**Background**

We sell hobby electronics online, and many of our customers want to try first-person flying at home before they buy anything serious. We need a palm-sized, ready-to-fly quadcopter with ducted rotors and a live camera. It will be flown indoors by beginners, who hit walls, furniture and each other. It travels by parcel post, and each return costs us more than we earn on a sale. This is a cheap product.

**Goals**

- Hover for 4 minutes on one charge.
- Lift at least 1.3 times its own flying weight, so that a beginner can catch a fall.
- Control at 25 m and a usable picture at 40 m, in line of sight.
- Rotor tips shielded from the side against hands and curtains.
- Battery changed by hand, without tools. It is charged outside the aircraft, from USB.
- Propellers, motors, camera and cover each replaceable at home, without soldering or glue.

**Constraints**

- 100,000 a year.
- No more than 95 x 95 mm in plan and 80 mm high, antenna included.
- No more than 30 g ready to fly.
- Supply of 3.7 V nominal.
- Control on 2.4 GHz, to suit our handset. Video on 5.8 GHz at no more than 25 mW, to suit common goggles.
- Standing on a table, it takes a finger pressing on its top with 10 N. The lens takes a 20 N knock from the front. Neither may leave damage.
- Batteries swell with age. One that has grown a tenth thicker must still go in and come out.
- Processes, materials and suppliers are open.

**Design reasoning**

**What 30 g and 4 minutes leave me**

I aim at 25 g, so that the tally can slip and still stay under 30 g. Steering by rotor speed alone leaves four rotors as the only moving parts in flight. Two turn each way, with like hands on each diagonal, so their torques cancel.

The first question is rotor size. Filling the 95 mm square, with the same 9.4 mm between duct lips, would allow a propeller of 18.2 mm radius. At a given speed its torque rises with the fifth power of diameter, about 2.5 times that of a 15.2 mm one. On a 6 mm motor I estimate 1.5 A each at full throttle, 6 A in all, which is nearly all that a small cell gives continuously. The struts would also grow from 12 to 15 mm. I take 15.2 mm. The rotor axes stand 23.1 mm from both centre planes and the lips have a radius of 18.4 mm, so the span is 2 x (23.1 + 18.4) = 83 mm.

Brushless motors would last longer, but each needs a three-phase bridge of six transistors. A brushed coreless motor needs one. For a cheap product I choose brushed 6 x 15 mm motors and make them easy to change.

The winding has 1.2 ohm and 14,000 rpm per volt. Stalled, it takes 3.7 / 1.2 = 3.1 A and, at 0.65 mN m per amp, gives 2.0 mN m. At full throttle a rotor needs about 0.6 mN m at 31,500 rpm. That takes 31,500 / 14,000 + 1.05 x 1.2 = 3.5 V, so direct drive works and no gears are needed. I estimate 10 g of lift per rotor there. Hover needs about 0.41 mN m at 26,500 rpm. The motor's two bronze bushes carry the shaft.

A 200 mAh lithium polymer cell would save 1.7 g and hover on 2.9 A, but four minutes would take 97% of it, more than so small a cell gives at that current. I take 260 mAh. For the hover I then allow 3.2 A in all, or 11.8 W, and the cell lasts 0.26 / 3.2 = 0.081 h, or 4.9 minutes. It gives 6.5 A continuously, against 4.5 A at full throttle.

**One moulding for ducts, feet and battery**

Separate guards would add joints that work loose in crashes. I make ducts, struts, motor pods and battery cradle as one injection moulding in PP, which is light and bends before it cracks. At 100,000 a year the mould pays for itself, provided the shape draws along the rotor axes without slides.

The ducts are 0.8 mm thick and 7.5 mm high, with a bore of 15.9 mm radius at the bottom. The blade tips come within about 0.8 mm of the wall and stay below the lip. Each pod hangs on three struts 1.1 mm thick, two of them 1.9 mm wide and the inboard one 2.3 mm. They shade about 69 mm² of a 726 mm² rotor disc, nearly a tenth already, so I don't widen them.

A pod is a ring with a loop below it, and the loop is also the foot. The motor goes in from above and stops on ledges 1.7 mm over the floor. A plain drafted bore would let its top rock. I therefore grip the 6 mm can at the foot of the bore, at 5.94 mm, and about 12 mm higher on four crush ribs with straight lands of the same diameter. There are no barbs, so a worn motor can be pushed back up.

The cell is 17 x 7 mm in section. On edge, under a roof 14 mm above the floor, it would reach below the feet. Laid flat, it leaves the straps 4.7 mm clear of the floor. The gap between straps and roof is 8.3 mm. On nominal sizes a cell swollen by a tenth, 7.7 mm, would pass 7.8 mm, but moulding tolerance could use up that 0.1 mm. A cell that starts 0.3 mm too thick swells to 7.3 x 1.1 = 8.0 mm, and I allow 0.15 mm for the moulding, so 0.1 mm is left at worst. Roof plates and straps alternate along the cradle, so each can be formed from the open side opposite.

**Holding a soft pouch**

A latch would hold harder, but it puts a hard edge behind a pouch that slides back in a tail-first crash. I use friction. A strip of EPDM sponge in the roof is squeezed 1.3 mm by the cell. At about 150 kPa its 1.6 x 17 mm land gives 4 N, and its bevel some 3 N more. With friction above and below I expect it to hold about 7 N, nearly 100 times the weight of a 7.3 g cell. The cell stops flat on the front wall, with its middle 4 mm behind the aircraft's centre. That moves the balance 7.3 x 4 / 28.3 = 1.0 mm aft and puts 52% of the weight on the rear rotors, which make it up by turning a little faster. The side walls are cut back at the tail, so two fingers can pinch the cell's head.

**A camera that gets knocked**

The lens stands 1.4 mm out of its hood, so it will take the hits. Gluing the camera into the canopy would be simplest, but then neither could be changed alone. Instead the lens passes through a 10.1 mm hole, and two notched ribs in the dome take the top edge of the sensor board. The hook behind each notch stands square to the line from the lens hole, so a push on the lens doesn't swing the camera out. A foam pad on the flight board keeps it up in the notches. The camera looks 6 degrees up, because the aircraft leans nose-down to fly forward.

The canopy is injection moulded in ABS, 0.9 mm thick. ABS is stiffer than PP and holds the camera's aim better. Two screws hold its ears, and slots in its side tabs sit over pegs on the frame.

The propellers are moulded in PA6, one mould for each hand, shot in red for the front and black for the rear so that the pilot can see which way it points. Each grips 2 mm of the 0.8 mm shaft in a 0.78 mm bore.

**Board and wires**

The flight board is 0.8 mm FR4, a diamond that fits between the ducts. It sits on two screw bosses and two locating posts. Each motor has one transistor, a flyback diode and a current shunt.

The usual small 2.0 mm battery plug is rated 2 A, too little for 4.5 A, so I take a 9 A connector of the same pitch. It hangs on a pigtail behind the tail, inside the 83 mm square, so plugging hardly loads the board. It is also the power switch.

The motor leads leave the pods by the inboard windows, run through a hook under each inboard strut, and plug in under the board's wings. They can be reached with the canopy on. A rib under each ear stops 0.1 mm above the board and backs it while a plug is pushed in. The control aerial is a quarter-wave wire in the back of the dome; the video whip leaves through the crown.

**Putting it together**

The cell pad goes into the frame from below, then the motors from above, plugs first. The board, its screws and the foam pad follow. The camera swings up into the canopy on the bench, is plugged in, and the pair is lowered and screwed down. Then come the motor plugs, the propellers and last the cell and its plug. Repairs run the same way backwards. The canopy's antenna hole is 2.3 mm and passes the 2.1 mm tip, so a camera comes out whole.

**Check against the brief**

- Size: met, 83 x 83 mm over the lips and 70.3 mm to the antenna's tip.
- Mass: about 28.3 g on the tally, which is over my own 25 g and 1.7 g under the 30 g allowed. That is too close for a tally to settle; to be weighed.
- Lift: 40 / 28.3 = 1.4 on paper. Held level, the rear rotors run out first, at 20 / 0.522 = 38.3 g in all, which is 1.35 times the weight. That is 4% over the 1.3 asked, on an estimated 10 g per rotor, so it isn't shown. Thrust is to be tested, also on a part-used cell; if it falls short, weight must come off.
- Flight time: met on paper. Four minutes at 3.2 A take 3.2 x 4 / 60 = 0.213 Ah, or 82% of the cell, and leave it nearly a fifth; to be tested.
- Supply and radio bands: met, with a 3.7 V cell, a 2.4 GHz radio on the flight board and a 25 mW, 5.8 GHz transmitter bought with the camera. The firmware is still to be written, and both ranges are to be tested.
- Tip shielding: met from the side. The rotors are open above and below.
- Battery change: met, by hand. The one-cell USB charger isn't in the model yet. It needs the same socket as the pigtail, 0.25 A and a stop at 4.2 V; a charge then takes about an hour and a half.
- Swollen battery: it fits, at worst 8.0 mm in 8.15 mm. I expect it to take 12 N or more to pull out, perhaps 15 N at its thickest; to be tested.
- Home repair: plugs, press fits and screws throughout. A propeller takes about 33 N to pull off, which may lift its motor too; to be tested. If it does, the hub must grip less or the pod more.
- 10 N on top: pressed at the centre, it puts 2.5 N on each foot. Shared by three struts, that is 0.83 x 12 / 2 = 5 N mm, or 13 MPa in the narrower ones. Sharing won't be perfect: the inboard strut alone would see 2.5 x 12 / 2 = 15 N mm, or 32 MPa, about where PP yields. The true shares must be worked out before release, then tested.
- 20 N on the lens: I estimate a margin of only 1.2 at the canopy's ears, on the stress ABS bears for good, but have no sum here to show it. The ears' bending and twist have to be calculated first; then to be tested.
- Volume: the moulded parts suit it. Cost: not costed.
- Parcel post: open. A box that keeps knocks off the lens, whip and struts has still to be designed and drop-tested.

The weak spot is the outer struts. I estimate that they begin to yield at a 5.6 N knock, where I would like 9 N. That stays open. Against a knock along the rotor axis, struts 1.4 mm deep instead of 1.1 mm would bear 5.6 x (1.4 / 1.1)² = 9.1 N and shade no more of the disc; the model doesn't have them yet. The brushes will wear out too, which is why the motors unplug.

design.py (build123d, millimetres) builds the pieces and their assembly, and ends with product, the parts list, where each made piece names the folder of its shop programs. Its other words: bodies: what moves as one, the first standing still; joins: how the copies of a body hold; joints: a tree, each at 0 in the pose drawn; holds_by: the pair that keeps a setting, or hand, or load; flexible: thin and springy; stops: copies that meet at the end of a range; cables: drawn only; order: each copy with the way it comes from, and how far; show: about six seconds of the product at work; comes_out: pulls right out; yearly: how many are made in a year; spec: the ratings, loads, sizes and flows of such a product; turn: leaves its place by turning; drives: what moves each axis; balances: it walks, flies, swims or balances. Part 1 of 2:

FILE: design.py
"""Ducted quadcopter. The nose points to -y; left and right are the aircraft's own."""

import functools
import math

from build123d import *


# Rotor layout
ARM = 23.1  # each rotor axis from both centre planes
MOUNT = 17.75  # ear screws and nose screw from the centre: the 25 mm whoop square, turned 45 degrees
DRAFT = 0.5

# Frame
WALL, RIB = 0.8, 1.0  # ducts and pods, ribs and cradle: thick enough to fill
DECK = 15.0  # underside of ducts, struts and bridges
DUCT_BORE_R, LIP_R, LIP_LAND = 15.9, 18.4, 0.7
FLARE_Z, LIP_Z, DUCT_TOP = 19.3, 22.0, 22.5
WEB_FOOT_R = 18.6  # the webs that fill the room under a lip run out to here
STRUT_W, STRUT_H, INNER_STRUT_W, STRUT_BLEND, STRUT_ANGLES = 1.9, 1.1, 2.3, 0.8, (0, 120, 240)
INNER_STRUT_ANGLE = STRUT_ANGLES[-1]
GUSSET = 1.6
CLIP_AT, CLIP_WINDOW, CLIP_SHIFT, CLIP_GAP = 7.6, 1.8, 0.55, 0.9
POD_R, POD_TOP, POD_WINDOW_TOP, POD_STRAP_W, FOOT_R = 3.85, 17.1, 9.6, 4.0, 2.5
SEAT_D, SEAT_DRAFT, SEAT_Z, LEDGE_R = 5.94, 0.6, 1.7, 2.0  # at its foot it grips a 6 mm coreless motor
GRIP_D, CRUSH_RIB_W, CRUSH_RIB_ANGLES = 5.94, 0.5, (12, 78, 192, 258)  # four crush ribs grip the can, 0.06 tight on a straight land and 0.12 below it
CRUSH_LAND, CRUSH_LEAD_IN = 2.5, 20  # the last in degrees
BRIDGE_X, BRIDGE_W, BRIDGE_H = 15.5, 3.6, 2.9  # side bridges
NOSE_BRIDGE_L, TAIL_BAR_Y, TAIL_BAR_H = 16.0, 24.3, 1.8
BOSS_D, PILOT_D, PILOT_DEPTH, EAR_BOSS_TOP = 2.9, 1.1, 3.7, 20.6  # for 1.4 mm screws
PEG_D, PEG_Z, PEG_END = 1.2, 17.8, 22.2
CRADLE_W, CRADLE_FRONT, CRADLE_BACK, CRADLE_WALL_Z = 19.4, -14.0, 14.0, 9.2
STRAP_Y, STRAP_W, STRAP_Z, STRAP_CORNER = 4.9, 3.5, 4.7, 1.0
STRAP_TOP = STRAP_Z + RIB  # 8.3 under the roof: room for a cell of 7.3 that has swollen by a tenth, and 0.15 for the moulding
RAMP_W, RAMP_DEPTH, RAMP_ANGLE = 15.8, 0.6, 30  # lead-ins for the cell on straps and roof
ROOF_FRONT, ROOF_BACK, APRON_W, TONGUE_W = -10.2, 8.6, 10.0, 4.6  # the cradle's roof, tied to the front wall, and the tongue under the rear boss
FINGER_Y, FINGER_Z, FINGER_SLOPE = 7.5, 12.6, 60  # the side walls are cut back, so that two fingers pinch the cell's head
CROSS_RIB_Y, CROSS_RIB_TOP, SPINE_W = 7.9, 17.6, 1.4
CHANNEL_W, CHANNEL_L, CHANNEL_Z = 3.7, 16.8, 17.0  # a channel in the roof between the straps grips the cell pad
SHUT_OFF = 3  # degrees

# Canopy
SHELL = 0.9
DOME_R, DOME_Z, NECK_LEAN, NECK_BLEND = 10.3, 33.0, 3, 5.0
RIM_R, RIM_Z, SKIRT_SLOPE, SKIRT_Z = 23.3, 22.3, 23, 21.2
CHEEK_X, CHEEK_LEAN, CHEEK_BLEND = 8.7, 2, 4.5
EAR_R, EAR_Z, EAR_SLOPE = 20.6, 23.1, 20
SCALLOP_R, SCALLOP_LEAN = 18.6, 3
HOOD_R = 5.8
HOOD_FLARE, HOOD_LEG, HOOD_DEPTH, HOOD_BLEND, HOOD_EDGE = 4, 7.6, 8.0, 1.0, 0.25
NOSE_LIP_W, NOSE_LIP_Z, TAB_W, TAB_Z, TAB_CORNER = 8.0, 19.9, 8.4, 16.4, 1.0
WELL_D, WELL_BOSS_D, SCREW_HOLE_D = 3.3, 4.8, 1.7
WELL_Z = EAR_BOSS_TOP + SHELL
LENS_HOLE_D, ANTENNA_HOLE_D, BUTTON_HOLE_D, BUTTON_Y = 10.1, 2.3, 1.2, 3.0  # the lens's head and the whip's tip pass through
LENS_HOLE_FLARE = 0.15
CANOPY_RIB, SEAT_RIB_X, SEAT_HOOK = 0.8, 5.6, 1.2  # two notched ribs seat the camera's sensor board
CAMERA_SWING, CAMERA_SET_BACK = 7, 3.2  # the camera goes in lens first with its tail so many degrees low, and swings up into the notches
STOP_RIB_X, STOP_RIB_GAP = 11.5, 0.1  # a rib under each ear backs the board while a motor is plugged in
VENT_W, VENT_L = 1.5, 4.2
VENTS = [(-4.7, 4.2, 105), (4.7, 4.2, 75), (0, 6.9, 90)]  # x, y, direction

# Propeller
PROP_R, BLADES = 15.2, 4
HUB_D, HUB_Z, HUB_SHOULDER, HUB_TOP = 6.8, 19.3, 23.3, 26.1
HUB_WALL, HUB_BOSS_D = 0.7, 2.2  # cored from below
HUB_BORE, PINHOLE_D = 0.78, 0.6  # from a ground core pin; grips 2 mm of a 0.8 mm motor shaft, and comes off with about 33 N
BLADE_EDGE, BLADE_T = 0.45, 0.7  # thick enough to fill
BLADE_BLEND = 0.3
# station along the blade; trailing edge across, high; leading edge across, high; camber
BLADE = [(1.8, -1.2, 19.6, 2.2, 23.5, 0.25), (4.2, -1.5, 19.6, 2.9, 23.6, 0.35), (6.8, -1.7, 19.6, 3.3, 23.3, 0.45),
         (9.6, -1.8, 19.7, 2.9, 22.4, 0.4), (12.6, -1.8, 19.8, 2.3, 21.6, 0.3), (15.6, -1.7, 20.0, 1.6, 21.1, 0.2)]
PROP_ANGLE = 47.5

# Motor: 6 x 15 coreless with the stock 0.8 x 5 shaft
MOTOR_D, MOTOR_L, CAN_WALL, CAP_SHOWS, CAP_L = 6.0, 15.0, 0.25, 0.6, 2.6
COLLAR_D, COLLAR_H, STEM_Z = 2.0, 0.7, 4.4
BUSH_D, BUSH_L, SHAFT_D, SHAFT_OUT, SHAFT_Z = 1.5, 1.5, 0.8, 5.0, 0.7
MAGNET_D, MAGNET_L = 4.4, 9.6
WINDING_D, WINDING_T, WINDING_Z, WINDING_L = 5.2, 0.25, 3.2, 10.8
COMMUTATOR_D, COMMUTATOR_Z = 1.4, 1.2
LUG_GAP, LUG_H = 0.8, 0.6
SHAFT_TOP = SEAT_Z + MOTOR_L + SHAFT_OUT

# Flight board
BOARD_Z, BOARD_T = 19.4, 0.8
BOARD_TOP = BOARD_Z + BOARD_T
BOARD_OUTLINE = [(3.7, -21.8), (3.7, -15.8), (13.7, -5.8), (13.7, 5.8), (3.7, 15.8), (3.7, 21.8)]  # the half at +x
BOARD_CORNER = 1.0
BOARD_SCREWS = [(0, -MOUNT), (0, 11.2)]
BOARD_PILOTS, POST_D, POST_PIN_D, POST_HOLE_D = [(-9.1, 0), (9.1, 0)], 1.9, 1.0, 1.2
MOTOR_SOCKET_X, MOTOR_SOCKET_Y = 11.3, 2.9  # under the board's wings, where they are reached from below with the canopy on
AERIAL_PAD, WIRE_HOLE_D = (4.2, 6.2), 0.7
PIGTAIL_Y, PIGTAIL_PITCH, PIGTAIL_HOLE_D = 15.2, 2.6, 1.3
CRYSTAL_AT, CRYSTAL_PITCH, CRYSTAL_HOLE_D = (-6.15, -8.2), 1.9, 0.5
CONTROLLER_AT, CONTROLLER_SIZE, SENSOR_AT, SENSOR_SIZE, CHIP_H = (0, -3.4), 5.0, (0, 3.6), 4.0, 0.9
PICO_AT, PICO_PITCH, PICO_HOLE_D = (-5.0, 7.9), 1.25, 0.5  # Molex PicoBlade sockets; the camera's place
PICO_W, PICO_D, PICO_H, PICO_DEPTH, PICO_PLUG_H, PICO_SHIFT = 4.25, 3.2, 4.2, 3.0, 4.0, 0.45
PICO_PLUG_SEAT = PICO_H - PICO_DEPTH
SCREW_D, SCREW_L = 1.4, 4
MOTOR_WIRE, BATTERY_WIRE = 0.5, 1.1

# Battery connector: BT2.0, 2.0 mm pitch, 9 A, in place of the usual PH plug, which is good for 2 A only; it hangs free on its leads
BT_MOUTH, BT_PITCH, BT_PIN_D = (-1.5, 38.0, 16.5), 2.0, 1.0  # behind the tail, over the cell's way out
BT_W, BT_H, BT_L, BT_DEPTH, BT_PLUG_L, BT_KEY, BT_GRIP = 5.4, 3.4, 7.0, 4.2, 8.5, 0.7, 0.4  # housings, to be checked on a sample

# Camera
LENS_Y, LENS_Z, CAMERA_TILT = -14.1, 31.8, 6
BEZEL_D, BEZEL_L, GLASS_D, GLASS_BACK, LENS_L = 9.8, 1.4, 5.2, 2.2, 7.5  # the bezel stands BEZEL_L out of the hood
LENS_HEAD_L, FOCUS_ROOM = 2.9, 0.3  # the lens's head, and its gap to the holder
LENS_THREAD_D, LENS_PITCH = 7.0, 0.35  # M7 x 0.35 board lens
HOLDER_D, HOLDER_BASE, HOLDER_BASE_AT = 8.6, 10.0, 8.2
CAMERA_BOARD_W, CAMERA_BOARD_H, CAMERA_BOARD_T, SENSOR_AT_DEPTH, VTX_AT_DEPTH = 13.0, 12.0, 0.8, 10.5, 14.6
WHIP_D, WHIP_Z, WHIP_TOP, TIP_D, TIP_L = 1.4, 35.2, 69.0, 2.1, 7.6
PAD_W, PAD_L, PAD_T, PAD_CORNER, PAD_Y = 9.0, 7.0, 5.0, 1.0, -2.3  # soft foam, squeezed by a third, keeps the camera up in its seat; clear of the inertial sensor

# Cell: 701732 pouch, 3.7 V 260 mAh; protection board and tape add 2 to its length
CELL_W, CELL_L, CELL_T, TAPE_L = 17.0, 34.0, 7.0, 5.0
CELL_Y, CELL_Z = CRADLE_FRONT + RIB, STRAP_TOP + CELL_T / 2  # against the front wall, where the aircraft balances within 1 mm, and on the straps
GUARD_W, GUARD_L, GUARD_ROOM = 14.0, 3.6, 3.0  # under the tape
# The cell is a friction fit: a strip of firm EPDM sponge (150 kPa at a quarter), bevelled toward the tail, presses it on the straps.
# Squeezed 1.3 it presses with 7 N and holds 7 N; 4.5 N on a cell 6.7 thick, 12 N on one of 7.7
CELL_PAD_W, CELL_PAD_L, CELL_PAD_H, CELL_PAD_LAND = 4.0, 17.0, 5.6, 1.6

LENS_PLANE = Plane((0, LENS_Y, LENS_Z), (1, 0, 0), Vector(0, -1, 0).rotate(Axis.X, -CAMERA_TILT))
LENS_PIVOT = LENS_PLANE.offset(-BEZEL_L - SHELL / 2).origin  # the middle of the hood's hole
BT_PLANE = Plane(BT_MOUTH, (0, 0, 1), (1, 0, 0))
UP = (Align.CENTER, Align.CENTER, Align.MIN)
DOWN = (Align.CENTER, Align.CENTER, Align.MAX)


def tan(degrees):
    return math.tan(math.radians(degrees))


def polar(r, degrees):
    return Vector(r, 0).rotate(Axis.Z, degrees)


def turned(*points):
    """A solid of revolution through (radius, height) corners."""
    with BuildPart() as solid:
        with BuildSketch(Plane.XZ):
            with BuildLine():
                Polyline(*points, close=True)
            make_face()
        revolve(axis=Axis.Z)
    return solid.part


def drafted(x, y, width, length, z0, z1, lean_x=DRAFT, lean_y=DRAFT):
    """A block centred on x, y that has its size at z0 and narrows toward z1."""
    height, way = abs(z1 - z0), math.copysign(1, z1 - z0)
    in_x, in_y = height * tan(lean_x), height * tan(lean_y)
    base = Plane((x - width / 2, y + way * length / 2, z0), (1, 0, 0), (0, -way, 0))
    return Solid.make_wedge(width, height, length, in_x, in_y, width - in_x, length - in_y, base)


def four(shape):
    """A shape of the rear left quarter, and its mirror images in the other three."""
    pair = [shape, shape.mirror(Plane.YZ)]
    return pair + [s.mirror(Plane.XZ) for s in pair]


# ---------------------------------------------------------------- frame

MID_WALL = [(DUCT_BORE_R + 0.3, DECK), (DUCT_BORE_R + 0.45, FLARE_Z), (16.75, 20.8), (17.7, LIP_Z)]  # inside the duct's wall
ON_ROTOR = Pos(ARM, ARM)
CLIP_PLACE = Rot(0, 0, INNER_STRUT_ANGLE) * Pos(CLIP_AT, CLIP_SHIFT)
CRADLE_ROOM_W = CRADLE_W - 2 * WALL
BOSSES = [(side * MOUNT, 0, EAR_BOSS_TOP) for side in (-1, 1)] + [(x, y, BOARD_Z) for x, y in BOARD_SCREWS]


def airway():
    """The room in a duct, out to the middle of its wall."""
    return turned((0, DECK), *MID_WALL, (0, LIP_Z))


def under_lip():
    """The ring of room that a duct's lip overhangs."""
    return turned(*MID_WALL, (LIP_R, LIP_Z), (WEB_FOOT_R, DECK))


def motor_seat():
    """The pod's bore, with lead-in, crush ribs, the ledge for the motor and the trough for its leads."""
    r, crest = SEAT_D / 2, GRIP_D / 2
    mouth = r + (POD_TOP - SEAT_Z) * tan(SEAT_DRAFT)
    with BuildPart() as rib:
        with BuildSketch(Plane.XZ):
            land_top = POD_TOP - (mouth + 0.2 - crest) / tan(CRUSH_LEAD_IN)
            land_foot = land_top - CRUSH_LAND
            Polygon((POD_R, 0), (POD_R, POD_TOP), (mouth + 0.2, POD_TOP), (crest, land_top), (crest, land_foot), (crest - land_foot * tan(DRAFT), 0), align=None)
        extrude(amount=CRUSH_RIB_W, both=True)
        add(drafted(0, 0, 3 * POD_R, CRUSH_RIB_W, POD_TOP, 0, 0, -SEAT_DRAFT), mode=Mode.INTERSECT)
    with BuildPart() as part:
        add(turned((0, WALL), (LEDGE_R - 0.7, WALL), (LEDGE_R, SEAT_Z - 0.65), (LEDGE_R + 0.05, SEAT_Z), (r - 0.25, SEAT_Z), (r, SEAT_Z + 0.25),
                   (mouth, POD_TOP - 0.3), (mouth + 0.15, POD_TOP), (0, POD_TOP)))
        for angle in CRUSH_RIB_ANGLES:
            add(rib.part, rotation=(0, 0, angle), mode=Mode.SUBTRACT)
    return part.part


def clip_pin():
    """The window in the inner strut through which the wire hook is moulded."""
    return CLIP_PLACE * drafted(0, 0, CLIP_WINDOW, CLIP_WINDOW, DECK + STRUT_H, DECK - CLIP_GAP, SHUT_OFF, DRAFT)


def strap_room(y, below=0.0):
    """The gap in the cradle's roof over a strap, down to the strap or so far below its top."""
    return drafted(0, y, CRADLE_ROOM_W - 2 * below * tan(DRAFT), STRAP_W - 2 * below * tan(SHUT_OFF), STRAP_TOP - below, BOARD_Z, -DRAFT, -SHUT_OFF)


def pad_room(more=0.0):
    """The room in the cell pad's channel, or that and so much of its walls."""
    return drafted(0, 0, CHANNEL_L + 2 * more, CHANNEL_W + 2 * more, DECK - RIB, CHANNEL_Z + more, 1, 1)


def ramp(y, z, way):
    """The wedge that makes a lead-in of an edge that faces the tail; way is 1 under a roof, -1 on a floor."""
    run = RAMP_DEPTH / tan(RAMP_ANGLE)
    with BuildPart() as part:
        with BuildSketch(Plane.YZ):
            Polygon((y - run, z), (y, z), (y, z + way * RAMP_DEPTH), align=None)
        extrude(amount=RAMP_W / 2, both=True)
    return part.part


@functools.cache
def pod():
    """Motor pod: a ring with a loop under it that is also the foot."""
    with BuildPart() as part:
        with BuildSketch(Plane.XZ):
            with BuildLine():
                low_r = POD_R - DECK * tan(DRAFT)
                FilletPolyline((0, 0), (low_r, 0), (POD_R, DECK), radius=FOOT_R)
                Polyline((POD_R, DECK), (POD_R - 0.03, POD_TOP), (0, POD_TOP), (0, 0))
            make_face()
        revolve(axis=Axis.Z)
        # Two windows that face along the frame's diagonal
        for side in (-1, 1):
            window = drafted(side * (POD_STRAP_W / 2 + POD_R), 0, 2 * POD_R, 4 * POD_R, POD_WINDOW_TOP, -1, -DRAFT, 0)
            add(window, rotation=(0, 0, 45), mode=Mode.SUBTRACT)
    return part.part


@functools.cache
def duct():
    """The rear left duct about its own axis, with struts, wire clip and pod."""
    with BuildPart() as part:
        # Ring with a flared lip
        with BuildSketch(Plane.XZ):
            with BuildLine():
                lean = (FLARE_Z - DECK) * tan(1)
                inner = Line((DUCT_BORE_R, DECK), (DUCT_BORE_R + lean, FLARE_Z))
                outer = Line((DUCT_BORE_R + WALL, DECK), (DUCT_BORE_R + WALL + lean, FLARE_Z))
                TangentArc(inner @ 1, (LIP_R - LIP_LAND, DUCT_TOP), tangent=inner % 1)
                TangentArc(outer @ 1, (LIP_R, LIP_Z), tangent=outer % 1)
                Polyline((LIP_R, LIP_Z), (LIP_R - 0.02, DUCT_TOP - 0.15), (LIP_R - 0.17, DUCT_TOP), (LIP_R - LIP_LAND, DUCT_TOP))
                Line(inner @ 0, outer @ 0)
            make_face()
        revolve(axis=Axis.Z)
        # Three struts that blend into ring and pod; the outer two have gussets
        with BuildSketch(Plane.XY.offset(DECK)):
            Circle(DUCT_BORE_R + WALL / 2)
            Circle(DUCT_BORE_R + 0.15, mode=Mode.SUBTRACT)
            Circle(POD_R - 0.15)
            for angle in STRUT_ANGLES:
                width = INNER_STRUT_W if angle == INNER_STRUT_ANGLE else STRUT_W
                Rectangle(DUCT_BORE_R + 0.2, width, rotation=angle, align=(Align.MIN, Align.CENTER))
            fillet([v for v in vertices() if Vector(v).length < DUCT_BORE_R + 0.2], STRUT_BLEND)
        extrude(amount=STRUT_H)
        for angle in STRUT_ANGLES[:-1]:
            with BuildSketch(Plane.XZ.rotated((0, 0, angle))):
                Polygon((POD_R - 0.3, DECK), (POD_R - 0.3, DECK - GUSSET - 0.3), (POD_R + GUSSET, DECK), align=None)
            extrude(amount=WALL / 2, both=True)
        add(pod())
        add(motor_seat(), mode=Mode.SUBTRACT)
        # Hook for the motor leads, under a window in the inner strut
        rail = CLIP_WINDOW / 2 + WALL
        hook_w = CLIP_WINDOW - 2 * (STRUT_H + CLIP_GAP) * tan(SHUT_OFF)
        add(CLIP_PLACE * drafted(0, rail / 2, 2 * rail, rail, DECK, DECK + STRUT_H, 3, 3))
        add(CLIP_PLACE * drafted(0, (rail - 0.85) / 2, hook_w, rail + 0.85, DECK - CLIP_GAP, DECK - CLIP_GAP - WALL, 3, 3))
        add(CLIP_PLACE * drafted(0, rail - 0.4, hook_w, 0.8, DECK - CLIP_GAP, DECK, 0, 0))
        add(clip_pin(), mode=Mode.SUBTRACT)
    return part.part


@functools.cache
def frame_quarter():
    """Ribs of the rear left quarter that end on the duct; under its lip they rise as webs."""
    rib_xs = [BRIDGE_X + side * (BRIDGE_W - RIB) / 2 for side in (-1, 1)]
    with BuildPart() as webs:
        for x in rib_xs:
            add(drafted(x, 6, RIB, 12, DECK, LIP_Z, -DRAFT, 0))
        add(drafted((CRADLE_W - RIB - 0.05) / 2, ARM / 2, RIB + 0.05, ARM - 12, DECK, LIP_Z, -DRAFT, 0))
        add(ON_ROTOR * under_lip(), mode=Mode.INTERSECT)
    with BuildPart() as part:
        # Side bridge: a channel with a window at its end
        with Locations((BRIDGE_X, 0, DECK)):
            Box(BRIDGE_W - RIB, 4.2, RIB, align=(Align.CENTER, Align.MIN, Align.MIN))
        for x in rib_xs:
            add(drafted(x, 6, RIB, 12, DECK, DECK + BRIDGE_H, 0, 0))
        add(ON_ROTOR * airway(), mode=Mode.SUBTRACT)
        add(webs.part)
    return part.part


@functools.cache
def cradle():
    """Battery cradle: roof plates and straps alternate, so that it draws without slides."""
    middle, length, tongue_end = (CRADLE_FRONT + CRADLE_BACK) / 2, CRADLE_BACK - CRADLE_FRONT, BOARD_SCREWS[1][1] + 2
    with BuildPart() as part:
        add(drafted(0, middle, CRADLE_W, length, DECK, CRADLE_WALL_Z))
        wall_foot = CRADLE_W - 2 * (DECK - CRADLE_WALL_Z) * tan(DRAFT)
        add(drafted(0, middle + RIB + 1, CRADLE_ROOM_W - 0.1, length + 2, DECK - RIB, CRADLE_WALL_Z, -DRAFT, -DRAFT), mode=Mode.SUBTRACT)
        # The front wall stops the cell flat; its lower edge is rounded toward the pouch
        fillet(edges().filter_by(Axis.X).group_by(Axis.Z)[0].sort_by_distance((0, CELL_Y, CRADLE_WALL_Z))[0], RIB / 2)
        # The roof stops short of the ducts' lips
        with BuildSketch(Plane.XY.offset(DECK)):
            with Locations((0, middle + RIB / 2)):
                Rectangle(CRADLE_ROOM_W - 0.1, length - RIB)
            with Locations((0, (ROOF_FRONT + ROOF_BACK) / 2)):
                Rectangle(CRADLE_W, ROOF_BACK - ROOF_FRONT, mode=Mode.SUBTRACT)
            with Locations((0, ROOF_FRONT)):
                Rectangle(APRON_W, ROOF_FRONT - CRADLE_FRONT, align=(Align.CENTER, Align.MAX), mode=Mode.SUBTRACT)
            with Locations((0, tongue_end)):
                RectangleRounded(TONGUE_W, 2 * TONGUE_W, 1, align=(Align.CENTER, Align.MAX), mode=Mode.SUBTRACT)
        extrude(amount=-RIB, mode=Mode.SUBTRACT)
        add(ramp(tongue_end, DECK - RIB, 1), mode=Mode.SUBTRACT)
        # Channel for the cell pad
        add(drafted(0, 0, CRADLE_W, 2 * STRAP_Y - STRAP_W - 2 * (DECK - STRAP_TOP) * tan(SHUT_OFF), DECK, CHANNEL_Z + WALL, DRAFT, SHUT_OFF))
        add(pad_room(), mode=Mode.SUBTRACT)
        # Two straps with round corners and a ramp
        for y in (-STRAP_Y, STRAP_Y):
            strap = drafted(0, y, wall_foot, STRAP_W + 2 * (CRADLE_WALL_Z - STRAP_TOP) * tan(SHUT_OFF), CRADLE_WALL_Z, STRAP_Z, DRAFT, SHUT_OFF)
            room = strap_room(y)
            add(strap.fillet(STRAP_CORNER, strap.edges().filter_by(Axis.Y).group_by(Axis.Z)[0]))
            add(room.fillet(WALL / 2, room.edges().filter_by(Axis.Y).group_by(Axis.Z)[0]), mode=Mode.SUBTRACT)
            add(ramp(y + STRAP_W / 2, STRAP_TOP, -1), mode=Mode.SUBTRACT)
        # Finger room beside the cell's head
        with BuildSketch(Plane.YZ):
            knee = FINGER_Y + (FINGER_Z - CRADLE_WALL_Z) / tan(FINGER_SLOPE)
            Polygon((FINGER_Y, CRADLE_WALL_Z), (CRADLE_BACK, CRADLE_WALL_Z), (CRADLE_BACK, FINGER_Z), (knee, FINGER_Z), align=None)
            fillet(vertices().group_by(Axis.Y)[-1].sort_by(Axis.X)[0], 2)
        extrude(amount=CRADLE_W, both=True, mode=Mode.SUBTRACT)
        # Cross rib and spine that carry the board's rear boss
        spine = BOARD_SCREWS[1][1] - CROSS_RIB_Y
        add(drafted(0, CROSS_RIB_Y, CRADLE_W, RIB, DECK, CROSS_RIB_TOP))
        add(drafted(0, CROSS_RIB_Y + spine / 2, SPINE_W, spine, DECK, CROSS_RIB_TOP, 1, 0))
    return part.part


def pilot_hole(top):
    """Pilot hole with its lead-in, for a 1.4 mm thread-forming screw."""
    r, lean = PILOT_D / 2, PILOT_DEPTH / 2 * tan(SEAT_DRAFT)
    return turned((0, top), (r + 0.2, top), (r + lean, top - 0.3), (r - lean, top - PILOT_DEPTH), (0, top - PILOT_DEPTH))


@functools.cache
def nose_webs():
    """The webs by which the nose bridge and the cradle's front wall rise under the front left lip."""
    with BuildPart() as part:
        add(drafted(NOSE_BRIDGE_L / 4, -MOUNT, NOSE_BRIDGE_L / 2, RIB, DECK, LIP_Z, 0, -DRAFT))
        add(drafted(CRADLE_W / 4, CRADLE_FRONT + RIB / 2, CRADLE_W / 2 - RIB, RIB, DECK, LIP_Z, 0, -DRAFT))
        add(Pos(ARM, -ARM) * under_lip(), mode=Mode.INTERSECT)
    return part.part


@functools.cache
def make_frame():
    with BuildPart() as part:
        # Nose bridge and tail bar between the ducts
        add(drafted(0, -MOUNT, NOSE_BRIDGE_L, RIB, DECK, BOARD_Z - 0.6, 0, DRAFT))
        add(drafted(0, TAIL_BAR_Y, NOSE_BRIDGE_L, RIB, LIP_Z - TAIL_BAR_H, LIP_Z, 0, -DRAFT))
        add(four(ON_ROTOR * airway()), mode=Mode.SUBTRACT)
        add([nose_webs(), nose_webs().mirror(Plane.YZ)])
        add(cradle())
        add(four(frame_quarter()))
        add(four(ON_ROTOR * duct()))
        # Each side: a tie from the cradle to the bridge, and the peg that locates the canopy
        for side in (-1, 1):
            inner = CRADLE_W / 2 - WALL / 2
            add(drafted(side * (inner + MOUNT) / 2, 0, MOUNT - inner, RIB, DECK, DECK + STRUT_H, 0, DRAFT))
            with BuildSketch(Plane.YZ.offset(side * MOUNT)):
                with Locations((0, PEG_Z)):
                    Circle(PEG_D / 2)
            extrude(amount=side * (PEG_END - MOUNT))
        # Posts that carry the board's sides and locate it
        post, pin = POST_D / 2, POST_PIN_D / 2
        with Locations(*BOARD_PILOTS):
            add(turned((0, DECK), (post, DECK), (post - 0.05, BOARD_Z), (pin, BOARD_Z), (pin, BOARD_TOP), (pin - 0.2, BOARD_TOP + 0.3), (0, BOARD_TOP + 0.3)))
        # Screw bosses for the canopy's ears and the board
        for x, y, top in BOSSES:
            with Locations((x, y, DECK)):
                Cone(BOSS_D / 2, BOSS_D / 2 - (top - DECK) * tan(DRAFT), top - DECK, align=UP)
            add(Pos(x, y) * pilot_hole(top), mode=Mode.SUBTRACT)
    return part.part


# ---------------------------------------------------------------- canopy

def crossing(p, p_angle, q, q_angle):
    """Where the lines through p and q at these angles meet."""
    u, v = polar(1, p_angle), polar(1, q_angle)
    return p + u * ((q - p).cross(v).Z / u.cross(v).Z)


@functools.cache
def canopy_body(inset=0.0):
    """The canopy as one solid, set in from its outer faces; an inner one runs out below the skirt."""
    floor = SKIRT_Z - 3 * inset
    with BuildPart() as part:
        # Dome on a conical skirt
        with BuildSketch(Plane.XZ):
            with BuildLine():
                dome = CenterArc((0, DOME_Z), DOME_R - inset, NECK_LEAN, 90 - NECK_LEAN)
                on_skirt = Vector(RIM_R, RIM_Z) - polar(inset, 90 - SKIRT_SLOPE)
                rim = crossing(on_skirt, -SKIRT_SLOPE, Vector(RIM_R - inset, SKIRT_Z), 91)
                neck = crossing(dome @ 0, 90 + NECK_LEAN, on_skirt, -SKIRT_SLOPE)
                FilletPolyline(dome @ 0, neck, rim, radius=NECK_BLEND + inset)
                Polyline(rim, crossing(rim, 91, Vector(0, floor), 0), (0, floor), dome @ 1)
            make_face()
        revolve(axis=Axis.Z)
        # Flat cheeks that sweep out into the ears
        with BuildSketch(Plane.XZ):
            with BuildLine():
                on_cheek = Vector(CHEEK_X - inset, DOME_Z)
                on_ear = Vector(EAR_R, EAR_Z) - polar(inset, 90 - EAR_SLOPE)
                top = on_cheek + polar(DOME_R + 2, 90 + CHEEK_LEAN)
                end = on_ear + polar(5, -EAR_SLOPE)
                FilletPolyline(top, crossing(on_cheek, 90 + CHEEK_LEAN, on_ear, -EAR_SLOPE), end, radius=CHEEK_BLEND + inset)
                Polyline(end, (end.X, top.Y), top)
            make_face()
            mirror(about=Plane.YZ)
        extrude(amount=RIM_R, both=True, mode=Mode.SUBTRACT)
        # Round ends of the ears
        with BuildSketch(Plane.XZ.rotated((0, 0, -45))):
            Polygon((EAR_R - inset + 2 * tan(1), SKIRT_Z - 2), (RIM_R + 2, SKIRT_Z - 2), (RIM_R + 2, DOME_Z), (EAR_R - inset - (DOME_Z - SKIRT_Z) * tan(1), DOME_Z), align=None)
        ear_end = revolve(axis=Axis.Z, revolution_arc=90, mode=Mode.SUBTRACT)
        add(ear_end.mirror(Plane.YZ), mode=Mode.SUBTRACT)
        # Scallops round the ducts
        r, low, high = SCALLOP_R + inset, -2, 10
        scallop = turned((0, SKIRT_Z + low), (r + low * tan(SCALLOP_LEAN), SKIRT_Z + low), (r + high * tan(SCALLOP_LEAN), SKIRT_Z + high), (0, SKIRT_Z + high))
        add(four(ON_ROTOR * scallop), mode=Mode.SUBTRACT)
        # Arched hood for the lens
        with BuildSketch(LENS_PLANE.offset(-BEZEL_L - inset)):
            with BuildLine():
                arch = CenterArc((0, 0), HOOD_R - (HOOD_R - LENS_HOLE_D / 2) * inset / SHELL, HOOD_FLARE, 180 - 2 * HOOD_FLARE)
                foot = arch @ 0 + polar(HOOD_LEG, HOOD_FLARE - 90)
                Polyline(arch @ 0, foot, (-foot.X, foot.Y), arch @ 1)
            make_face()
        extrude(amount=-HOOD_DEPTH)
    return part.part


def hanging_tab(radius, width, bottom):
    """A tab with round corners that carries the rim on down, on the +x side."""
    lean = (SKIRT_Z - bottom) * tan(DRAFT)
    with BuildPart() as part:
        with BuildSketch(Plane.YZ):
            with Locations((0, bottom)):
                Trapezoid(width, SKIRT_Z - bottom, 91, align=(Align.CENTER, Align.MIN))
            fillet(vertices().group_by(Axis.Y)[0], TAB_CORNER)
        extrude(amount=radius + 1)
        ring = turned((radius, SKIRT_Z), (radius - SHELL, SKIRT_Z), (radius - SHELL + lean, bottom), (radius - lean, bottom))
        add(ring.rotate(Axis.Z, 180), mode=Mode.INTERSECT)
    return part.part


@functools.cache
def canopy_openings():
    """All that opens through the top: antenna hole, button hole and vents."""
    with BuildPart() as part:
        with BuildSketch(Plane.XY.offset(DOME_Z + 2)):
            Circle(ANTENNA_HOLE_D / 2)
            with Locations((0, BUTTON_Y)):
                Circle(BUTTON_HOLE_D / 2)
            for x, y, angle in VENTS:
                with Locations((x, y)):
                    SlotOverall(VENT_L, VENT_W, rotation=angle)
        extrude(amount=DOME_R)
        # Lead-in for the whip
        with Locations((0, 0, DOME_Z + DOME_R - SHELL / 2 - 0.05)):
            Cone(ANTENNA_HOLE_D / 2 + 1, ANTENNA_HOLE_D / 2, 1, align=DOWN)
    return part.part


def lens_hole(reach=3.0):
    """The hole through the hood's face, from its inside forward. It flares, so that the lens can tilt in it and a level slide draws out."""
    with BuildPart() as part:
        with Locations(LENS_PLANE.offset(-BEZEL_L - SHELL)):
            Cone(LENS_HOLE_D / 2, LENS_HOLE_D / 2 + LENS_HOLE_FLARE, SHELL, align=UP)
        extrude(faces().filter_by(GeomType.PLANE).sort_by(Axis.Y)[0], amount=reach, dir=(0, -1, 0))
    return part.part


def seat_rib():
    """One of the camera's two seat ribs. Its notch takes the sensor board's top edge, which levels the picture and stops the camera
    forward; the hook behind stands square to the line from the lens's hole, so that a push on the lens does not swing the camera out."""
    pivot, front, back, top = BEZEL_L + SHELL / 2, SENSOR_AT_DEPTH, SENSOR_AT_DEPTH + CAMERA_BOARD_T, CAMERA_BOARD_H / 2
    hook = Vector(back, top) + Vector(top, pivot - back).normalized() * SEAT_HOOK
    with BuildPart() as part:
        # Depth behind the lens's front, height over its axis
        with BuildSketch(Plane(LENS_PLANE.origin + Vector(SEAT_RIB_X, 0, 0), -LENS_PLANE.z_dir, (1, 0, 0))):
            Polygon((pivot, 0.5), (front - 0.6, 0.5), (front, 1.5), (front, top), (back, top), hook, hook + Vector(RIB, 0.3), (hook.X + RIB, DOME_R + 2), (pivot, DOME_R + 2), align=None)
        extrude(amount=CANOPY_RIB, both=True)
        add(drafted(SEAT_RIB_X, 0, CANOPY_RIB, 3 * DOME_R, LENS_Z - 1, DOME_Z + DOME_R, -DRAFT, 0), mode=Mode.INTERSECT)
    return part.part


def screw_well():
    """Recess and clearance hole for an ear screw."""
    top = EAR_Z + 4
    return turned((0, EAR_BOSS_TOP), (SCREW_HOLE_D / 2, EAR_BOSS_TOP), (SCREW_HOLE_D / 2, WELL_Z), (WELL_D / 2, WELL_Z), (WELL_D / 2 + (top - WELL_Z) * tan(1), top), (0, top))


@functools.cache
def make_canopy():
    with BuildPart() as part:
        add(canopy_body())
        # Blend round the hood, and a soft edge on its face
        fillet(hood_root(part.part), HOOD_BLEND)
        fillet(faces().filter_by(GeomType.PLANE).sort_by_distance(LENS_PLANE.origin)[0].edges().sort_by(Axis.Z)[1:], HOOD_EDGE)
        add(canopy_body(SHELL), mode=Mode.SUBTRACT)
        # Lip under the nose, and side tabs whose slots sit over the frame's pegs
        add(hanging_tab(RIM_R, NOSE_LIP_W, NOSE_LIP_Z), rotation=(0, 0, -90))
        for angle in (0, 180):
            add(hanging_tab(EAR_R, TAB_W, TAB_Z), rotation=(0, 0, angle))
        with BuildSketch(Plane.YZ):
            with Locations((0, PEG_Z)):
                Circle(PEG_D / 2 + 0.15)
                Rectangle(PEG_D + 0.3, PEG_Z - TAB_Z, align=(Align.CENTER, Align.MAX))
        extrude(amount=RIM_R, both=True, mode=Mode.SUBTRACT)
        # Inside: the ears' screw wells, the ribs over the board's wings and the camera's seat
        with BuildPart(mode=Mode.PRIVATE) as inside:
            with Locations((-MOUNT, 0, EAR_BOSS_TOP), (MOUNT, 0, EAR_BOSS_TOP)):
                Cone(WELL_BOSS_D / 2, WELL_BOSS_D / 2 + 5 * tan(1), 5, align=UP)
            stop_end = MOUNT - WELL_D / 2 - WALL / 2
            for rib in (seat_rib(), drafted((STOP_RIB_X + stop_end) / 2, 0, stop_end - STOP_RIB_X, CANOPY_RIB, BOARD_TOP + STOP_RIB_GAP, DOME_Z, -DRAFT, -DRAFT)):
                add([rib, rib.mirror(Plane.YZ)])
            add(canopy_body(SHELL / 2), mode=Mode.INTERSECT)
        add(inside.part)
        with Locations((-MOUNT, 0), (MOUNT, 0)):
            add(screw_well(), mode=Mode.SUBTRACT)
        add(canopy_openings(), mode=Mode.SUBTRACT)
        add(lens_hole(), mode=Mode.SUBTRACT)
    return part.part


def hood_root(body):
    """The edges where the hood's arch and sides meet the dome and the skirt."""
    along = LENS_PLANE.z_dir
    hood = [f for f in body.faces() if abs(f.normal_at().dot(along)) < 1e-4 and abs(f.center().X) < HOOD_R + 1 and f.center().Y < -DOME_R / 2]
    others = [f for f in body.faces() if f.geom_type != GeomType.PLANE and f not in hood]
    return [e for f in hood for e in f.edges() if any(e in g.edges() for g in others)]


# ---------------------------------------------------------------- propellers

def blade_plane(station):
    return Plane((station, 0, 0), (0, 1, 0), (1, 0, 0))


def camber_line(row):
    """Trailing edge, middle and leading edge of a blade's section."""
    _, v0, z0, v1, z1, camber = row
    return Vector(v0, z0), Vector((v0 + v1) / 2, (z0 + z1) / 2 + camber), Vector(v1, z1)


@functools.cache
def propeller():
    """The propeller that turns anticlockwise, seen from above."""
    with BuildPart() as blade:
        for row in BLADE:
            tail, middle, nose = camber_line(row)
            steep = (nose - tail).length / (nose - tail).X
            edge, belly = Vector(0, steep * BLADE_EDGE / 2), Vector(0, steep * BLADE_T / 2)
            with BuildSketch(blade_plane(row[0])):
                with BuildLine():
                    Spline(tail + edge, middle + belly, nose + edge)
                    Line(nose + edge, nose - edge)
                    Spline(nose - edge, middle - belly, tail - edge)
                    Line(tail - edge, tail + edge)
                make_face()
        loft()
        Cylinder(PROP_R, HUB_TOP, align=UP, rotation=(0, 0, 180), mode=Mode.INTERSECT)
    with BuildPart() as part:
        add(hub_body())
        with PolarLocations(0, BLADES):
            add(blade.part)
        # The blades blend into the hub
        blade_edges = faces().filter_by(GeomType.BSPLINE).edges()
        fillet([e for f in faces() if f.geom_type in (GeomType.CONE, GeomType.REVOLUTION) for e in f.edges() if e in blade_edges], BLADE_BLEND)
        # Cored round a boss, which the shaft enters up to a shoulder
        with BuildPart(mode=Mode.PRIVATE) as room:
            add(hub_body(HUB_WALL))
            with Locations((0, 0, HUB_Z)):
                Cone(HUB_BOSS_D / 2, HUB_BOSS_D / 2 + 0.1, HUB_TOP - HUB_Z, align=UP, mode=Mode.SUBTRACT)
        add(room.part, mode=Mode.SUBTRACT)
        r = HUB_BORE / 2
        add(turned((0, HUB_Z), (r + 0.2, HUB_Z), (r, HUB_Z + 0.4), (r, SHAFT_TOP), (PINHOLE_D / 2, SHAFT_TOP), (PINHOLE_D / 2, HUB_TOP), (0, HUB_TOP)), mode=Mode.SUBTRACT)
    return part.part


@functools.cache
def hub_body(inset=0.0):
    """The domed hub as one solid, set in from its outer faces."""
    r = HUB_D / 2 - inset
    shoulder = r - (HUB_SHOULDER - HUB_Z) * tan(DRAFT)
    with BuildPart() as part:
        with BuildSketch(Plane.XZ):
            with BuildLine():
                Polyline((0, HUB_TOP - inset), (0, HUB_Z), (r, HUB_Z), (shoulder, HUB_SHOULDER))
                EllipticalCenterArc((0, HUB_SHOULDER), shoulder, HUB_TOP - HUB_SHOULDER - inset, start_angle=0, arc_size=90)
            make_face()
        revolve(axis=Axis.Z)
    return part.part


def make_propeller_ccw():
    return propeller()


def make_propeller_cw():
    with BuildPart() as part:
        add(propeller())
        mirror(about=Plane.YZ, mode=Mode.REPLACE)
    return part.part


# ---------------------------------------------------------------- motor, bought; z = 0 under its end cap, leads toward +x

def tube(outer, inner, z, length):
    return turned((inner / 2, z), (outer / 2, z), (outer / 2, z + length), (inner / 2, z + length))


def make_motor_can():
    """Drawn steel shell with the stem that carries the magnet and both bushes."""
    r, top = MOTOR_D / 2, MOTOR_L
    return turned((r - CAN_WALL, CAP_SHOWS), (r, CAP_SHOWS), (r, top - 0.2), (r - 0.2, top), (COLLAR_D / 2, top), (COLLAR_D / 2, top + COLLAR_H - 0.3), (BUSH_D / 2, top + COLLAR_H - 0.3),
                  (BUSH_D / 2, STEM_Z), (COLLAR_D / 2, STEM_Z), (COLLAR_D / 2, top - 0.4), (r - CAN_WALL, top - 0.4))


def make_motor_magnet():
    return tube(MAGNET_D, COLLAR_D, STEM_Z, MAGNET_L)


def make_motor_bush():
    return tube(BUSH_D, SHAFT_D + 0.04, 0, BUSH_L)


def make_motor_shaft():
    r, top = SHAFT_D / 2, MOTOR_L + SHAFT_OUT
    return turned((0, SHAFT_Z), (r, SHAFT_Z), (r, top - 0.05), (r - 0.05, top), (0, top))


def make_motor_winding():
    """Self-supporting copper cup on the commutator."""
    r, shaft, drum = WINDING_D / 2, SHAFT_D / 2, COMMUTATOR_D / 2
    return turned((shaft, COMMUTATOR_Z), (drum, COMMUTATOR_Z), (drum, WINDING_Z), (r, WINDING_Z), (r, WINDING_Z + WINDING_L), (r - WINDING_T, WINDING_Z + WINDING_L),
                  (r - WINDING_T, WINDING_Z + 0.6), (drum, WINDING_Z + 0.6), (drum, STEM_Z - 0.05), (shaft, STEM_Z - 0.05))


def make_motor_cap():
    """End cap with the two brush fingers and the solder lugs."""
    r, spigot, floor = MOTOR_D / 2 - 0.05, MOTOR_D / 2 - CAN_WALL, SHAFT_Z - 0.05
    with BuildPart() as part:
        add(turned((0, 0), (r - 0.3, 0), (r, 0.3), (r, CAP_SHOWS), (spigot, CAP_SHOWS), (spigot, CAP_L), (spigot - 0.6, CAP_L), (spigot - 0.6, floor), (0, floor)))
        with Locations((0, 0, COMMUTATOR_Z + 0.4)), PolarLocations(COMMUTATOR_D / 2 + 0.07, 2), Locations((0, 0.85)):
            Box(0.1, 2.7, 0.7, align=UP)
        with GridLocations(0, LUG_GAP, 1, 2):
            Box(0.8, 0.5, LUG_H, align=DOWN)
    return part.part


# ---------------------------------------------------------------- flight board and what stands on it

def board_corners():
    return BOARD_OUTLINE + [(-x, y) for x, y in reversed(BOARD_OUTLINE)]


def motor_socket_place(sx, sy):
    """Hanging under the board, with its body off centre toward the board's edge."""
    return Plane((sx * MOTOR_SOCKET_X, sy * MOTOR_SOCKET_Y, BOARD_Z), (0, sx, 0), (0, 0, -1)).location


def motor_pins(sx, sy):
    """Plus and minus."""
    return [(sx * MOTOR_SOCKET_X, sy * MOTOR_SOCKET_Y + side * sx * PICO_PITCH / 2) for side in (-1, 1)]


MOTOR_PINS = [pin for sx in (-1, 1) for sy in (-1, 1) for pin in motor_pins(sx, sy)]
PIGTAIL_PADS = [(side * PIGTAIL_PITCH / 2, PIGTAIL_Y) for side in (-1, 1)]
PICO_PINS = [(PICO_AT[0] + side * PICO_PITCH / 2, PICO_AT[1]) for side in (-1, 1)]
CRYSTAL_PINS = [(CRYSTAL_AT[0] + side * CRYSTAL_PITCH / 2, CRYSTAL_AT[1]) for side in (-1, 1)]


def make_flight_board():
    with BuildPart() as part:
        with BuildSketch():
            Polygon(*board_corners(), align=None)
            fillet(vertices(), BOARD_CORNER)
            for places, d in ((BOARD_SCREWS, SCREW_HOLE_D), (BOARD_PILOTS, POST_HOLE_D), ([AERIAL_PAD], WIRE_HOLE_D), (PIGTAIL_PADS, PIGTAIL_HOLE_D),
                              (PICO_PINS + MOTOR_PINS, PICO_HOLE_D), (CRYSTAL_PINS, CRYSTAL_HOLE_D)):
                with Locations(*places):
                    Circle(d / 2, mode=Mode.SUBTRACT)
        extrude(amount=BOARD_T)
    return part.part


def chip(size):
    with BuildPart() as part:
        Box(size, size, CHIP_H, align=UP)
    return part.part


def make_controller():
    return chip(CONTROLLER_SIZE)


def make_inertial_sensor():
    return chip(SENSOR_SIZE)


def keyed_section(width, height):
    """The battery connector's outline: two chamfered corners let it in one way only."""
    with BuildSketch() as section:
        Rectangle(width, height)
        chamfer(vertices().group_by(Axis.Y)[0], BT_KEY)
    return section.sketch


def make_battery_socket():
    """BT2.0 cable socket on the board's pigtail; its mouth is at z = 0, and looks down."""
    floor = Plane.XY.offset(BT_DEPTH)
    with BuildPart() as part:
        Box(BT_W, BT_H, BT_L, align=UP)
        with BuildSketch(floor):
            add(keyed_section(BT_W - 1, BT_H - 1))
        extrude(amount=-BT_DEPTH, mode=Mode.SUBTRACT)
        with BuildSketch(floor), GridLocations(BT_PITCH, 0, 2, 1):
            Circle(BT_PIN_D / 2)
        extrude(amount=0.6 - BT_DEPTH)
    return part.part


def make_battery_plug():
    """BT2.0 plug on the cell's leads, with a ridge to pull it by; its shoulder is at z = 0."""
    with BuildPart() as part:
        with BuildSketch():
            add(keyed_section(BT_W - 0.98, BT_H - 0.98))
        extrude(amount=BT_DEPTH)
        Box(BT_W, BT_H, BT_PLUG_L - BT_DEPTH, align=DOWN)
        with Locations((0, 0, BT_DEPTH - BT_PLUG_L)):
            Box(BT_W + 2 * BT_GRIP, BT_H + 2 * BT_GRIP, 2 * BT_GRIP, align=UP)
        with GridLocations(BT_PITCH, 0, 2, 1):
            Cylinder(BT_PIN_D / 2, BT_DEPTH, align=UP, mode=Mode.SUBTRACT)
    return part.part


def make_camera_socket():
    """Molex PicoBlade 53047-0210."""
    with BuildPart() as part:
        with Locations((0, PICO_SHIFT)):
            Box(PICO_W, PICO_D, PICO_H, align=UP)
        with Locations((0, PICO_SHIFT, PICO_H)):
            Box(PICO_W - 1, PICO_D - 1, PICO_DEPTH, align=DOWN, mode=Mode.SUBTRACT)
        with GridLocations(PICO_PITCH, 0, 2, 1), Locations((0, 0, -BOARD_T - 0.8)):
            Box(0.32, 0.32, BOARD_T + PICO_H, align=UP)
    return part.part


def make_camera_plug():
    """Molex PicoBlade 51021-0200; its nose is at z = 0. The contacts lie off centre, which keys it."""
    with BuildPart() as part:
        with Locations((0, PICO_SHIFT)):
            Box(PICO_W - 0.98, PICO_D - 0.98, PICO_PLUG_H, align=UP)
        with Locations((0, PICO_SHIFT, PICO_PLUG_H)):
            Box(PICO_W, PICO_D - 0.6, 0.7, align=DOWN)
        with GridLocations(PICO_PITCH, 0, 2, 1):
            Box(0.32, 0.32, PICO_DEPTH - 0.4, align=UP, mode=Mode.SUBTRACT)
    return part.part


def make_motor_socket():
    """The same socket as the camera's."""
    return make_camera_socket()


def make_motor_plug():
    """The same plug as the camera's; it passes down the pod's bore and out of its window ahead of the motor."""
    return make_camera_plug()


def make_foam_pad():
    with BuildPart() as part:
        with BuildSketch():
            RectangleRounded(PAD_W, PAD_L, PAD_CORNER)
        extrude(amount=PAD_T)
    return part.part


def cell_pad_section():
    """Corners in y and z, hanging from z = 0."""
    half, bevel = CELL_PAD_W / 2, (CELL_PAD_W - CELL_PAD_LAND) * tan(RAMP_ANGLE)
    return [(-half, 0), (-half, -CELL_PAD_H), (CELL_PAD_LAND - half, -CELL_PAD_H), (half, bevel - CELL_PAD_H), (half, 0)]


def make_cell_pad():
    with BuildPart() as part:
        with BuildSketch(Plane.YZ):
            Polygon(*cell_pad_section(), align=None)
        extrude(amount=CELL_PAD_L / 2, both=True)
    return part.part


def make_screw():
    """Pan head screw for plastics, cross recess."""
    r = SCREW_D / 2
    with BuildPart() as part:
        add(turned((0, -SCREW_L), (0.15, -SCREW_L), (r, 1.1 - SCREW_L), (r, 0), (1.35, 0), (1.35, 0.67), (0.95, 1.16), (0, 1.16)))
        with Locations((0, 0, 0.55)), PolarLocations(0, 2, angular_range=180):
            Box(1.5, 0.35, 1, align=UP, mode=Mode.SUBTRACT)
    return part.part


# ---------------------------------------------------------------- camera unit, bought; z = 0 at the lens's front, +z the line of sight

def make_lens_barrel():
    r, thread, glass, back = BEZEL_D / 2, LENS_THREAD_D / 2, GLASS_D / 2, -LENS_HEAD_L
    return turned((r - 0.2, 0), (r, -0.2), (r, back + 0.1), (r - 0.1, back), (thread, back), (thread, 0.3 - LENS_L), (thread - 0.3, -LENS_L),
                  (1.5, -LENS_L), (1.5, -GLASS_BACK), (glass, -GLASS_BACK), (glass, -0.9), (glass + 0.3, -0.6), (r - 0.9, -0.6), (r - 0.8, 0))


def make_lens_glass():
    """The convex, violet-coated front glass."""
    r = GLASS_D / 2
    with BuildPart() as part:
        with BuildSketch(Plane.XZ):
            with BuildLine():
                Polyline((0, -0.2), (0, -GLASS_BACK), (r, -GLASS_BACK), (r, -0.9))
                TangentArc((0, -0.2), (r, -0.9), tangent=(1, 0))
            make_face()
        revolve(axis=Axis.Z)
    return part.part


def make_lens_holder():
    nose = LENS_HEAD_L + FOCUS_ROOM
    with BuildPart() as part:
        with Locations((0, 0, -nose)):
            Cylinder(HOLDER_D / 2, SENSOR_AT_DEPTH - nose, align=DOWN)
        with Locations((0, 0, -HOLDER_BASE_AT)):
            Box(HOLDER_BASE, HOLDER_BASE, SENSOR_AT_DEPTH - HOLDER_BASE_AT, align=DOWN)
        Cylinder(LENS_THREAD_D / 2, SENSOR_AT_DEPTH, align=DOWN, mode=Mode.SUBTRACT)
    return part.part


def make_sensor_board():
    """With the CMOS sensor in front, and the pin header that carries the transmitter behind."""
    with BuildPart() as part:
        with BuildSketch(Plane.XY.offset(-SENSOR_AT_DEPTH)):
            RectangleRounded(CAMERA_BOARD_W, CAMERA_BOARD_H, 0.5)
        extrude(amount=-CAMERA_BOARD_T)
        with Locations((0, 0, -SENSOR_AT_DEPTH)):
            Box(4.5, 4.5, 0.7, align=UP)
        with Locations((0, 0, -VTX_AT_DEPTH)), GridLocations(9.5, 0, 2, 1):
            Box(1.3, 5, VTX_AT_DEPTH - SENSOR_AT_DEPTH - CAMERA_BOARD_T, align=UP)
    return part.part

def make_video_transmitter():
    """With its shield can, channel button and the ferrule for the whip."""
    back = -VTX_AT_DEPTH - CAMERA_BOARD_T
    upright = LENS_PLANE.location.inverse()
    with BuildPart() as part:
        with BuildSketch(Plane.XY.offset(-VTX_AT_DEPTH)):
            RectangleRounded(CAMERA_BOARD_W, CAMERA_BOARD_H, 0.5)
        extrude(amount=-CAMERA_BOARD_T)
        with Locations((1.5, -1, back)):
            Box(8, 7.5, 1.3, align=DOWN)
        with Locations((0, 4.6, back)):
            Box(3.5, 2.2, 1.8, align=DOWN)
        with Locations((0, 5.7, back - 1.1)):
            Box(1.4, 1.2, 0.8)
        add(upright * turned((0, WHIP_Z - 1), (WHIP_D / 2 + 0.45, WHIP_Z - 1), (WHIP_D / 2 + 0.45, WHIP_Z + 1.4), (WHIP_D / 2, WHIP_Z + 1.4), (WHIP_D / 2, WHIP_Z), (0, WHIP_Z)))
    return part.part


def make_video_antenna():
    with BuildPart() as part:
        Cylinder(WHIP_D / 2, WHIP_TOP - WHIP_Z, align=UP)
    return part.part


def make_antenna_tip():
    """Heat-shrink cap, pinched shut; z = 0 at the whip's end."""
    r, grip = TIP_D / 2, WHIP_D / 2 - 0.01
    return turned((0, 0), (grip, 0), (grip, -TIP_L + 1), (r - 0.1, -TIP_L + 1), (r, -TIP_L + 1.3), (r, 0), (r - 0.3, 0.5), (0.25, 0.8), (0.15, 1.3), (0, 1.3))


# ---------------------------------------------------------------- cell, bought; y = 0 at its front end

def make_cell():
    with BuildPart() as part:
        Box(CELL_W, CELL_L - TAPE_L, CELL_T, align=(Align.CENTER, Align.MIN, Align.CENTER))
        fillet(edges().filter_by(Axis.Y), 1.5)
        fillet(faces().sort_by(Axis.Y)[0].edges(), 0.8)
    return part.part


def make_cell_head():
    """The folded tab end under its polyimide tape."""
    with BuildPart() as part:
        with Locations((0, CELL_L - TAPE_L)):
            Box(CELL_W, TAPE_L, CELL_T - 0.2, align=(Align.CENTER, Align.MIN, Align.CENTER))
        fillet(edges().filter_by(Axis.Y), 1.5)
        fillet(faces().sort_by(Axis.Y)[-1].edges(), 1.2)
        with Locations((0, CELL_L - TAPE_L)):
            Box(GUARD_W, GUARD_L, GUARD_ROOM, align=(Align.CENTER, Align.MIN, Align.CENTER), mode=Mode.SUBTRACT)
    return part.part


def make_cell_guard():
    """Protection board on the cell's tabs, with its monitor chip and two double MOSFETs side by side."""
    with BuildPart() as part:
        with Locations((0, CELL_L - TAPE_L + GUARD_L / 2, -GUARD_ROOM / 2)):
            Box(GUARD_W, GUARD_L, 0.6, align=UP)
            with GridLocations(4.5, 0, 3, 1):
                Box(3, 2.8, 1.7, align=UP)
    return part.part


# ---------------------------------------------------------------- leads

def lead(d, colour, *corners, start="airframe"):
    """A wire along these corners, each rounded to three diameters or more; start is the body that it leaves."""
    corners = [Vector(c) for c in corners]
    ways = [(b - a).normalized() for a, b in zip(corners, corners[1:])]
    points = [(corners[0], ways[0])]
    for corner, before, after in zip(corners[1:], ways, ways[1:]):
        run = max(3.05 * d * tan(before.get_angle(after) / 2), 0.6)
        points += [(corner - before * run, before), (corner + after * run, after)]
    points.append((corners[-1], ways[-1]))
    kept = [p for k, p in enumerate(points) if k == 0 or (p[0] - points[k - 1][0]).length > 0.15]
    return {"d": d, "finish": colour + " plastic", "through": [["airframe" if k else start, [round(v, 2) for v in at], [round(v, 3) for v in way]] for k, (at, way) in enumerate(kept)]}


def motor_lead(sx, sy, side, colour):
    """Out of the pod's inner window, up to the strut, through the hook, under the duct and up into its plug. side 1 is the pin nearer the middle."""
    rotor, rise, under = Vector(ARM, ARM), Vector(0, 0, 1), DECK - MOTOR_WIRE / 2 - 0.15
    window, strut = polar(1, 225), polar(1, INNER_STRUT_ANGLE)
    beside_window, beside_strut = polar(side * LUG_GAP / 2, 315), polar(CLIP_SHIFT - 0.2 + side * 0.3, INNER_STRUT_ANGLE + 90)
    low, pin, plug_end = SEAT_Z - LUG_H / 2, Vector(MOTOR_SOCKET_X, MOTOR_SOCKET_Y - side * PICO_PITCH / 2), BOARD_Z - PICO_PLUG_SEAT - PICO_PLUG_H
    sag = plug_end - 2.1 - 0.4 * side
    corners = [rotor + window * 0.4 + beside_window + rise * low, rotor + window * 3.7 + beside_window + rise * low, rotor + window * 3.7 + beside_window + rise * 6,
               rotor + strut * 4.4 + beside_strut + rise * 9, rotor + strut * 4.4 + beside_strut + rise * under, rotor + strut * 15 + beside_strut + rise * under,
               rotor + strut * 19.5 + beside_strut + rise * sag, pin + rise * sag, pin + rise * plug_end]
    return lead(MOTOR_WIRE, colour, *[(sx * c.X, sy * c.Y, c.Z) for c in corners])


def battery_lead(side, colour):
    """From the corner of the cell's head aft under the duct, and up into the plug; about 23 mm long."""
    end = BT_PLANE.from_local_coords((side * BT_PITCH / 2, 0, BT_DEPTH - BT_PLUG_L))
    x, y, z, turn = -CELL_W / 2 + 1.9, CELL_Y + CELL_L, CELL_Z + side * BT_PITCH / 2, end - Vector(3.6, 0, 0)
    return lead(BATTERY_WIRE, colour, (x, y, z), (x, y + 4, z), (turn.X, turn.Y - 8, z), turn, end, start="cell")


def pigtail(side, colour):
    """From under the board's tail aft between the rear ducts, and round into the battery socket; about 32 mm long."""
    end = BT_PLANE.from_local_coords((side * BT_PITCH / 2, 0, BT_L))
    (x, y), z, turn = PIGTAIL_PADS[side > 0], DECK + 1, end + Vector(3.6, 0, 0)
    return lead(BATTERY_WIRE, colour, (x, y, BOARD_TOP - 0.2), (x, y, z), (x, ARM + 2, z), turn - Vector(0, 5.2, 0), turn, end)


def camera_lead(side, colour):
    """Folded in the dome, away from the aerial, and long enough to be plugged while the head is tipped on its nose."""
    x, y, plug_top = PICO_AT[0] + side * PICO_PITCH / 2, PICO_AT[1], BOARD_TOP + PICO_PLUG_SEAT + PICO_PLUG_H
    end = LENS_PLANE.from_local_coords((-2.8 + side * PICO_PITCH / 2, 3.8, -VTX_AT_DEPTH - CAMERA_BOARD_T))
    lane, near, far, low = 4.35 + side * 0.35, 0.5, -6.6, plug_top + 1.6
    middle = (low + end.Z) / 2
    return lead(MOTOR_WIRE, colour, (x, y, plug_top), (x, y, low), (x, lane, low), (near, lane, low), (near, lane, middle), (far, lane, middle),
                (far, lane, end.Z), (end.X, lane, end.Z), end)


def control_aerial():
    """A quarter wave at 2.4 GHz in solid wire. It stands 19 mm up from the board's ground plane, in the back of the dome, and its end bends over under the crown."""
    x, y = AERIAL_PAD
    return lead(0.6, "black", (x, y, BOARD_TOP - 0.2), (x, y, BOARD_TOP + 3), (3.4, 7.5, DOME_Z + 1), (1.5, 5.8, DOME_Z + 6), (-3.2, 5.0, DOME_Z + 6), (-5.6, 4.6, DOME_Z + 4))


# Rotors: name, side in x, side in y, turning (1 is anticlockwise from above), propeller
ROTORS = [("front right", -1, -1, 1, "Front propeller CCW-1"), ("front left", 1, -1, -1, "Front propeller CW-1"),
          ("rear left", 1, 1, 1, "Rear propeller CCW-1"), ("rear right", -1, 1, -1, "Rear propeller CW-1")]
# The motors are handed, and told apart by their leads, plus first: white and black turns anticlockwise, red and blue clockwise
LEAD_COLOURS = {1: ("white", "black"), -1: ("red", "blue")}

if __name__ == "__main__":
    motors = [Location((sx * ARM, sy * ARM, SEAT_Z), (0, 0, math.degrees(math.atan2(-sy, -sx)))) for _, sx, sy, *_ in ROTORS]
    can, magnet, bush, cap = make_motor_can(), make_motor_magnet(), make_motor_bush(), make_motor_cap()
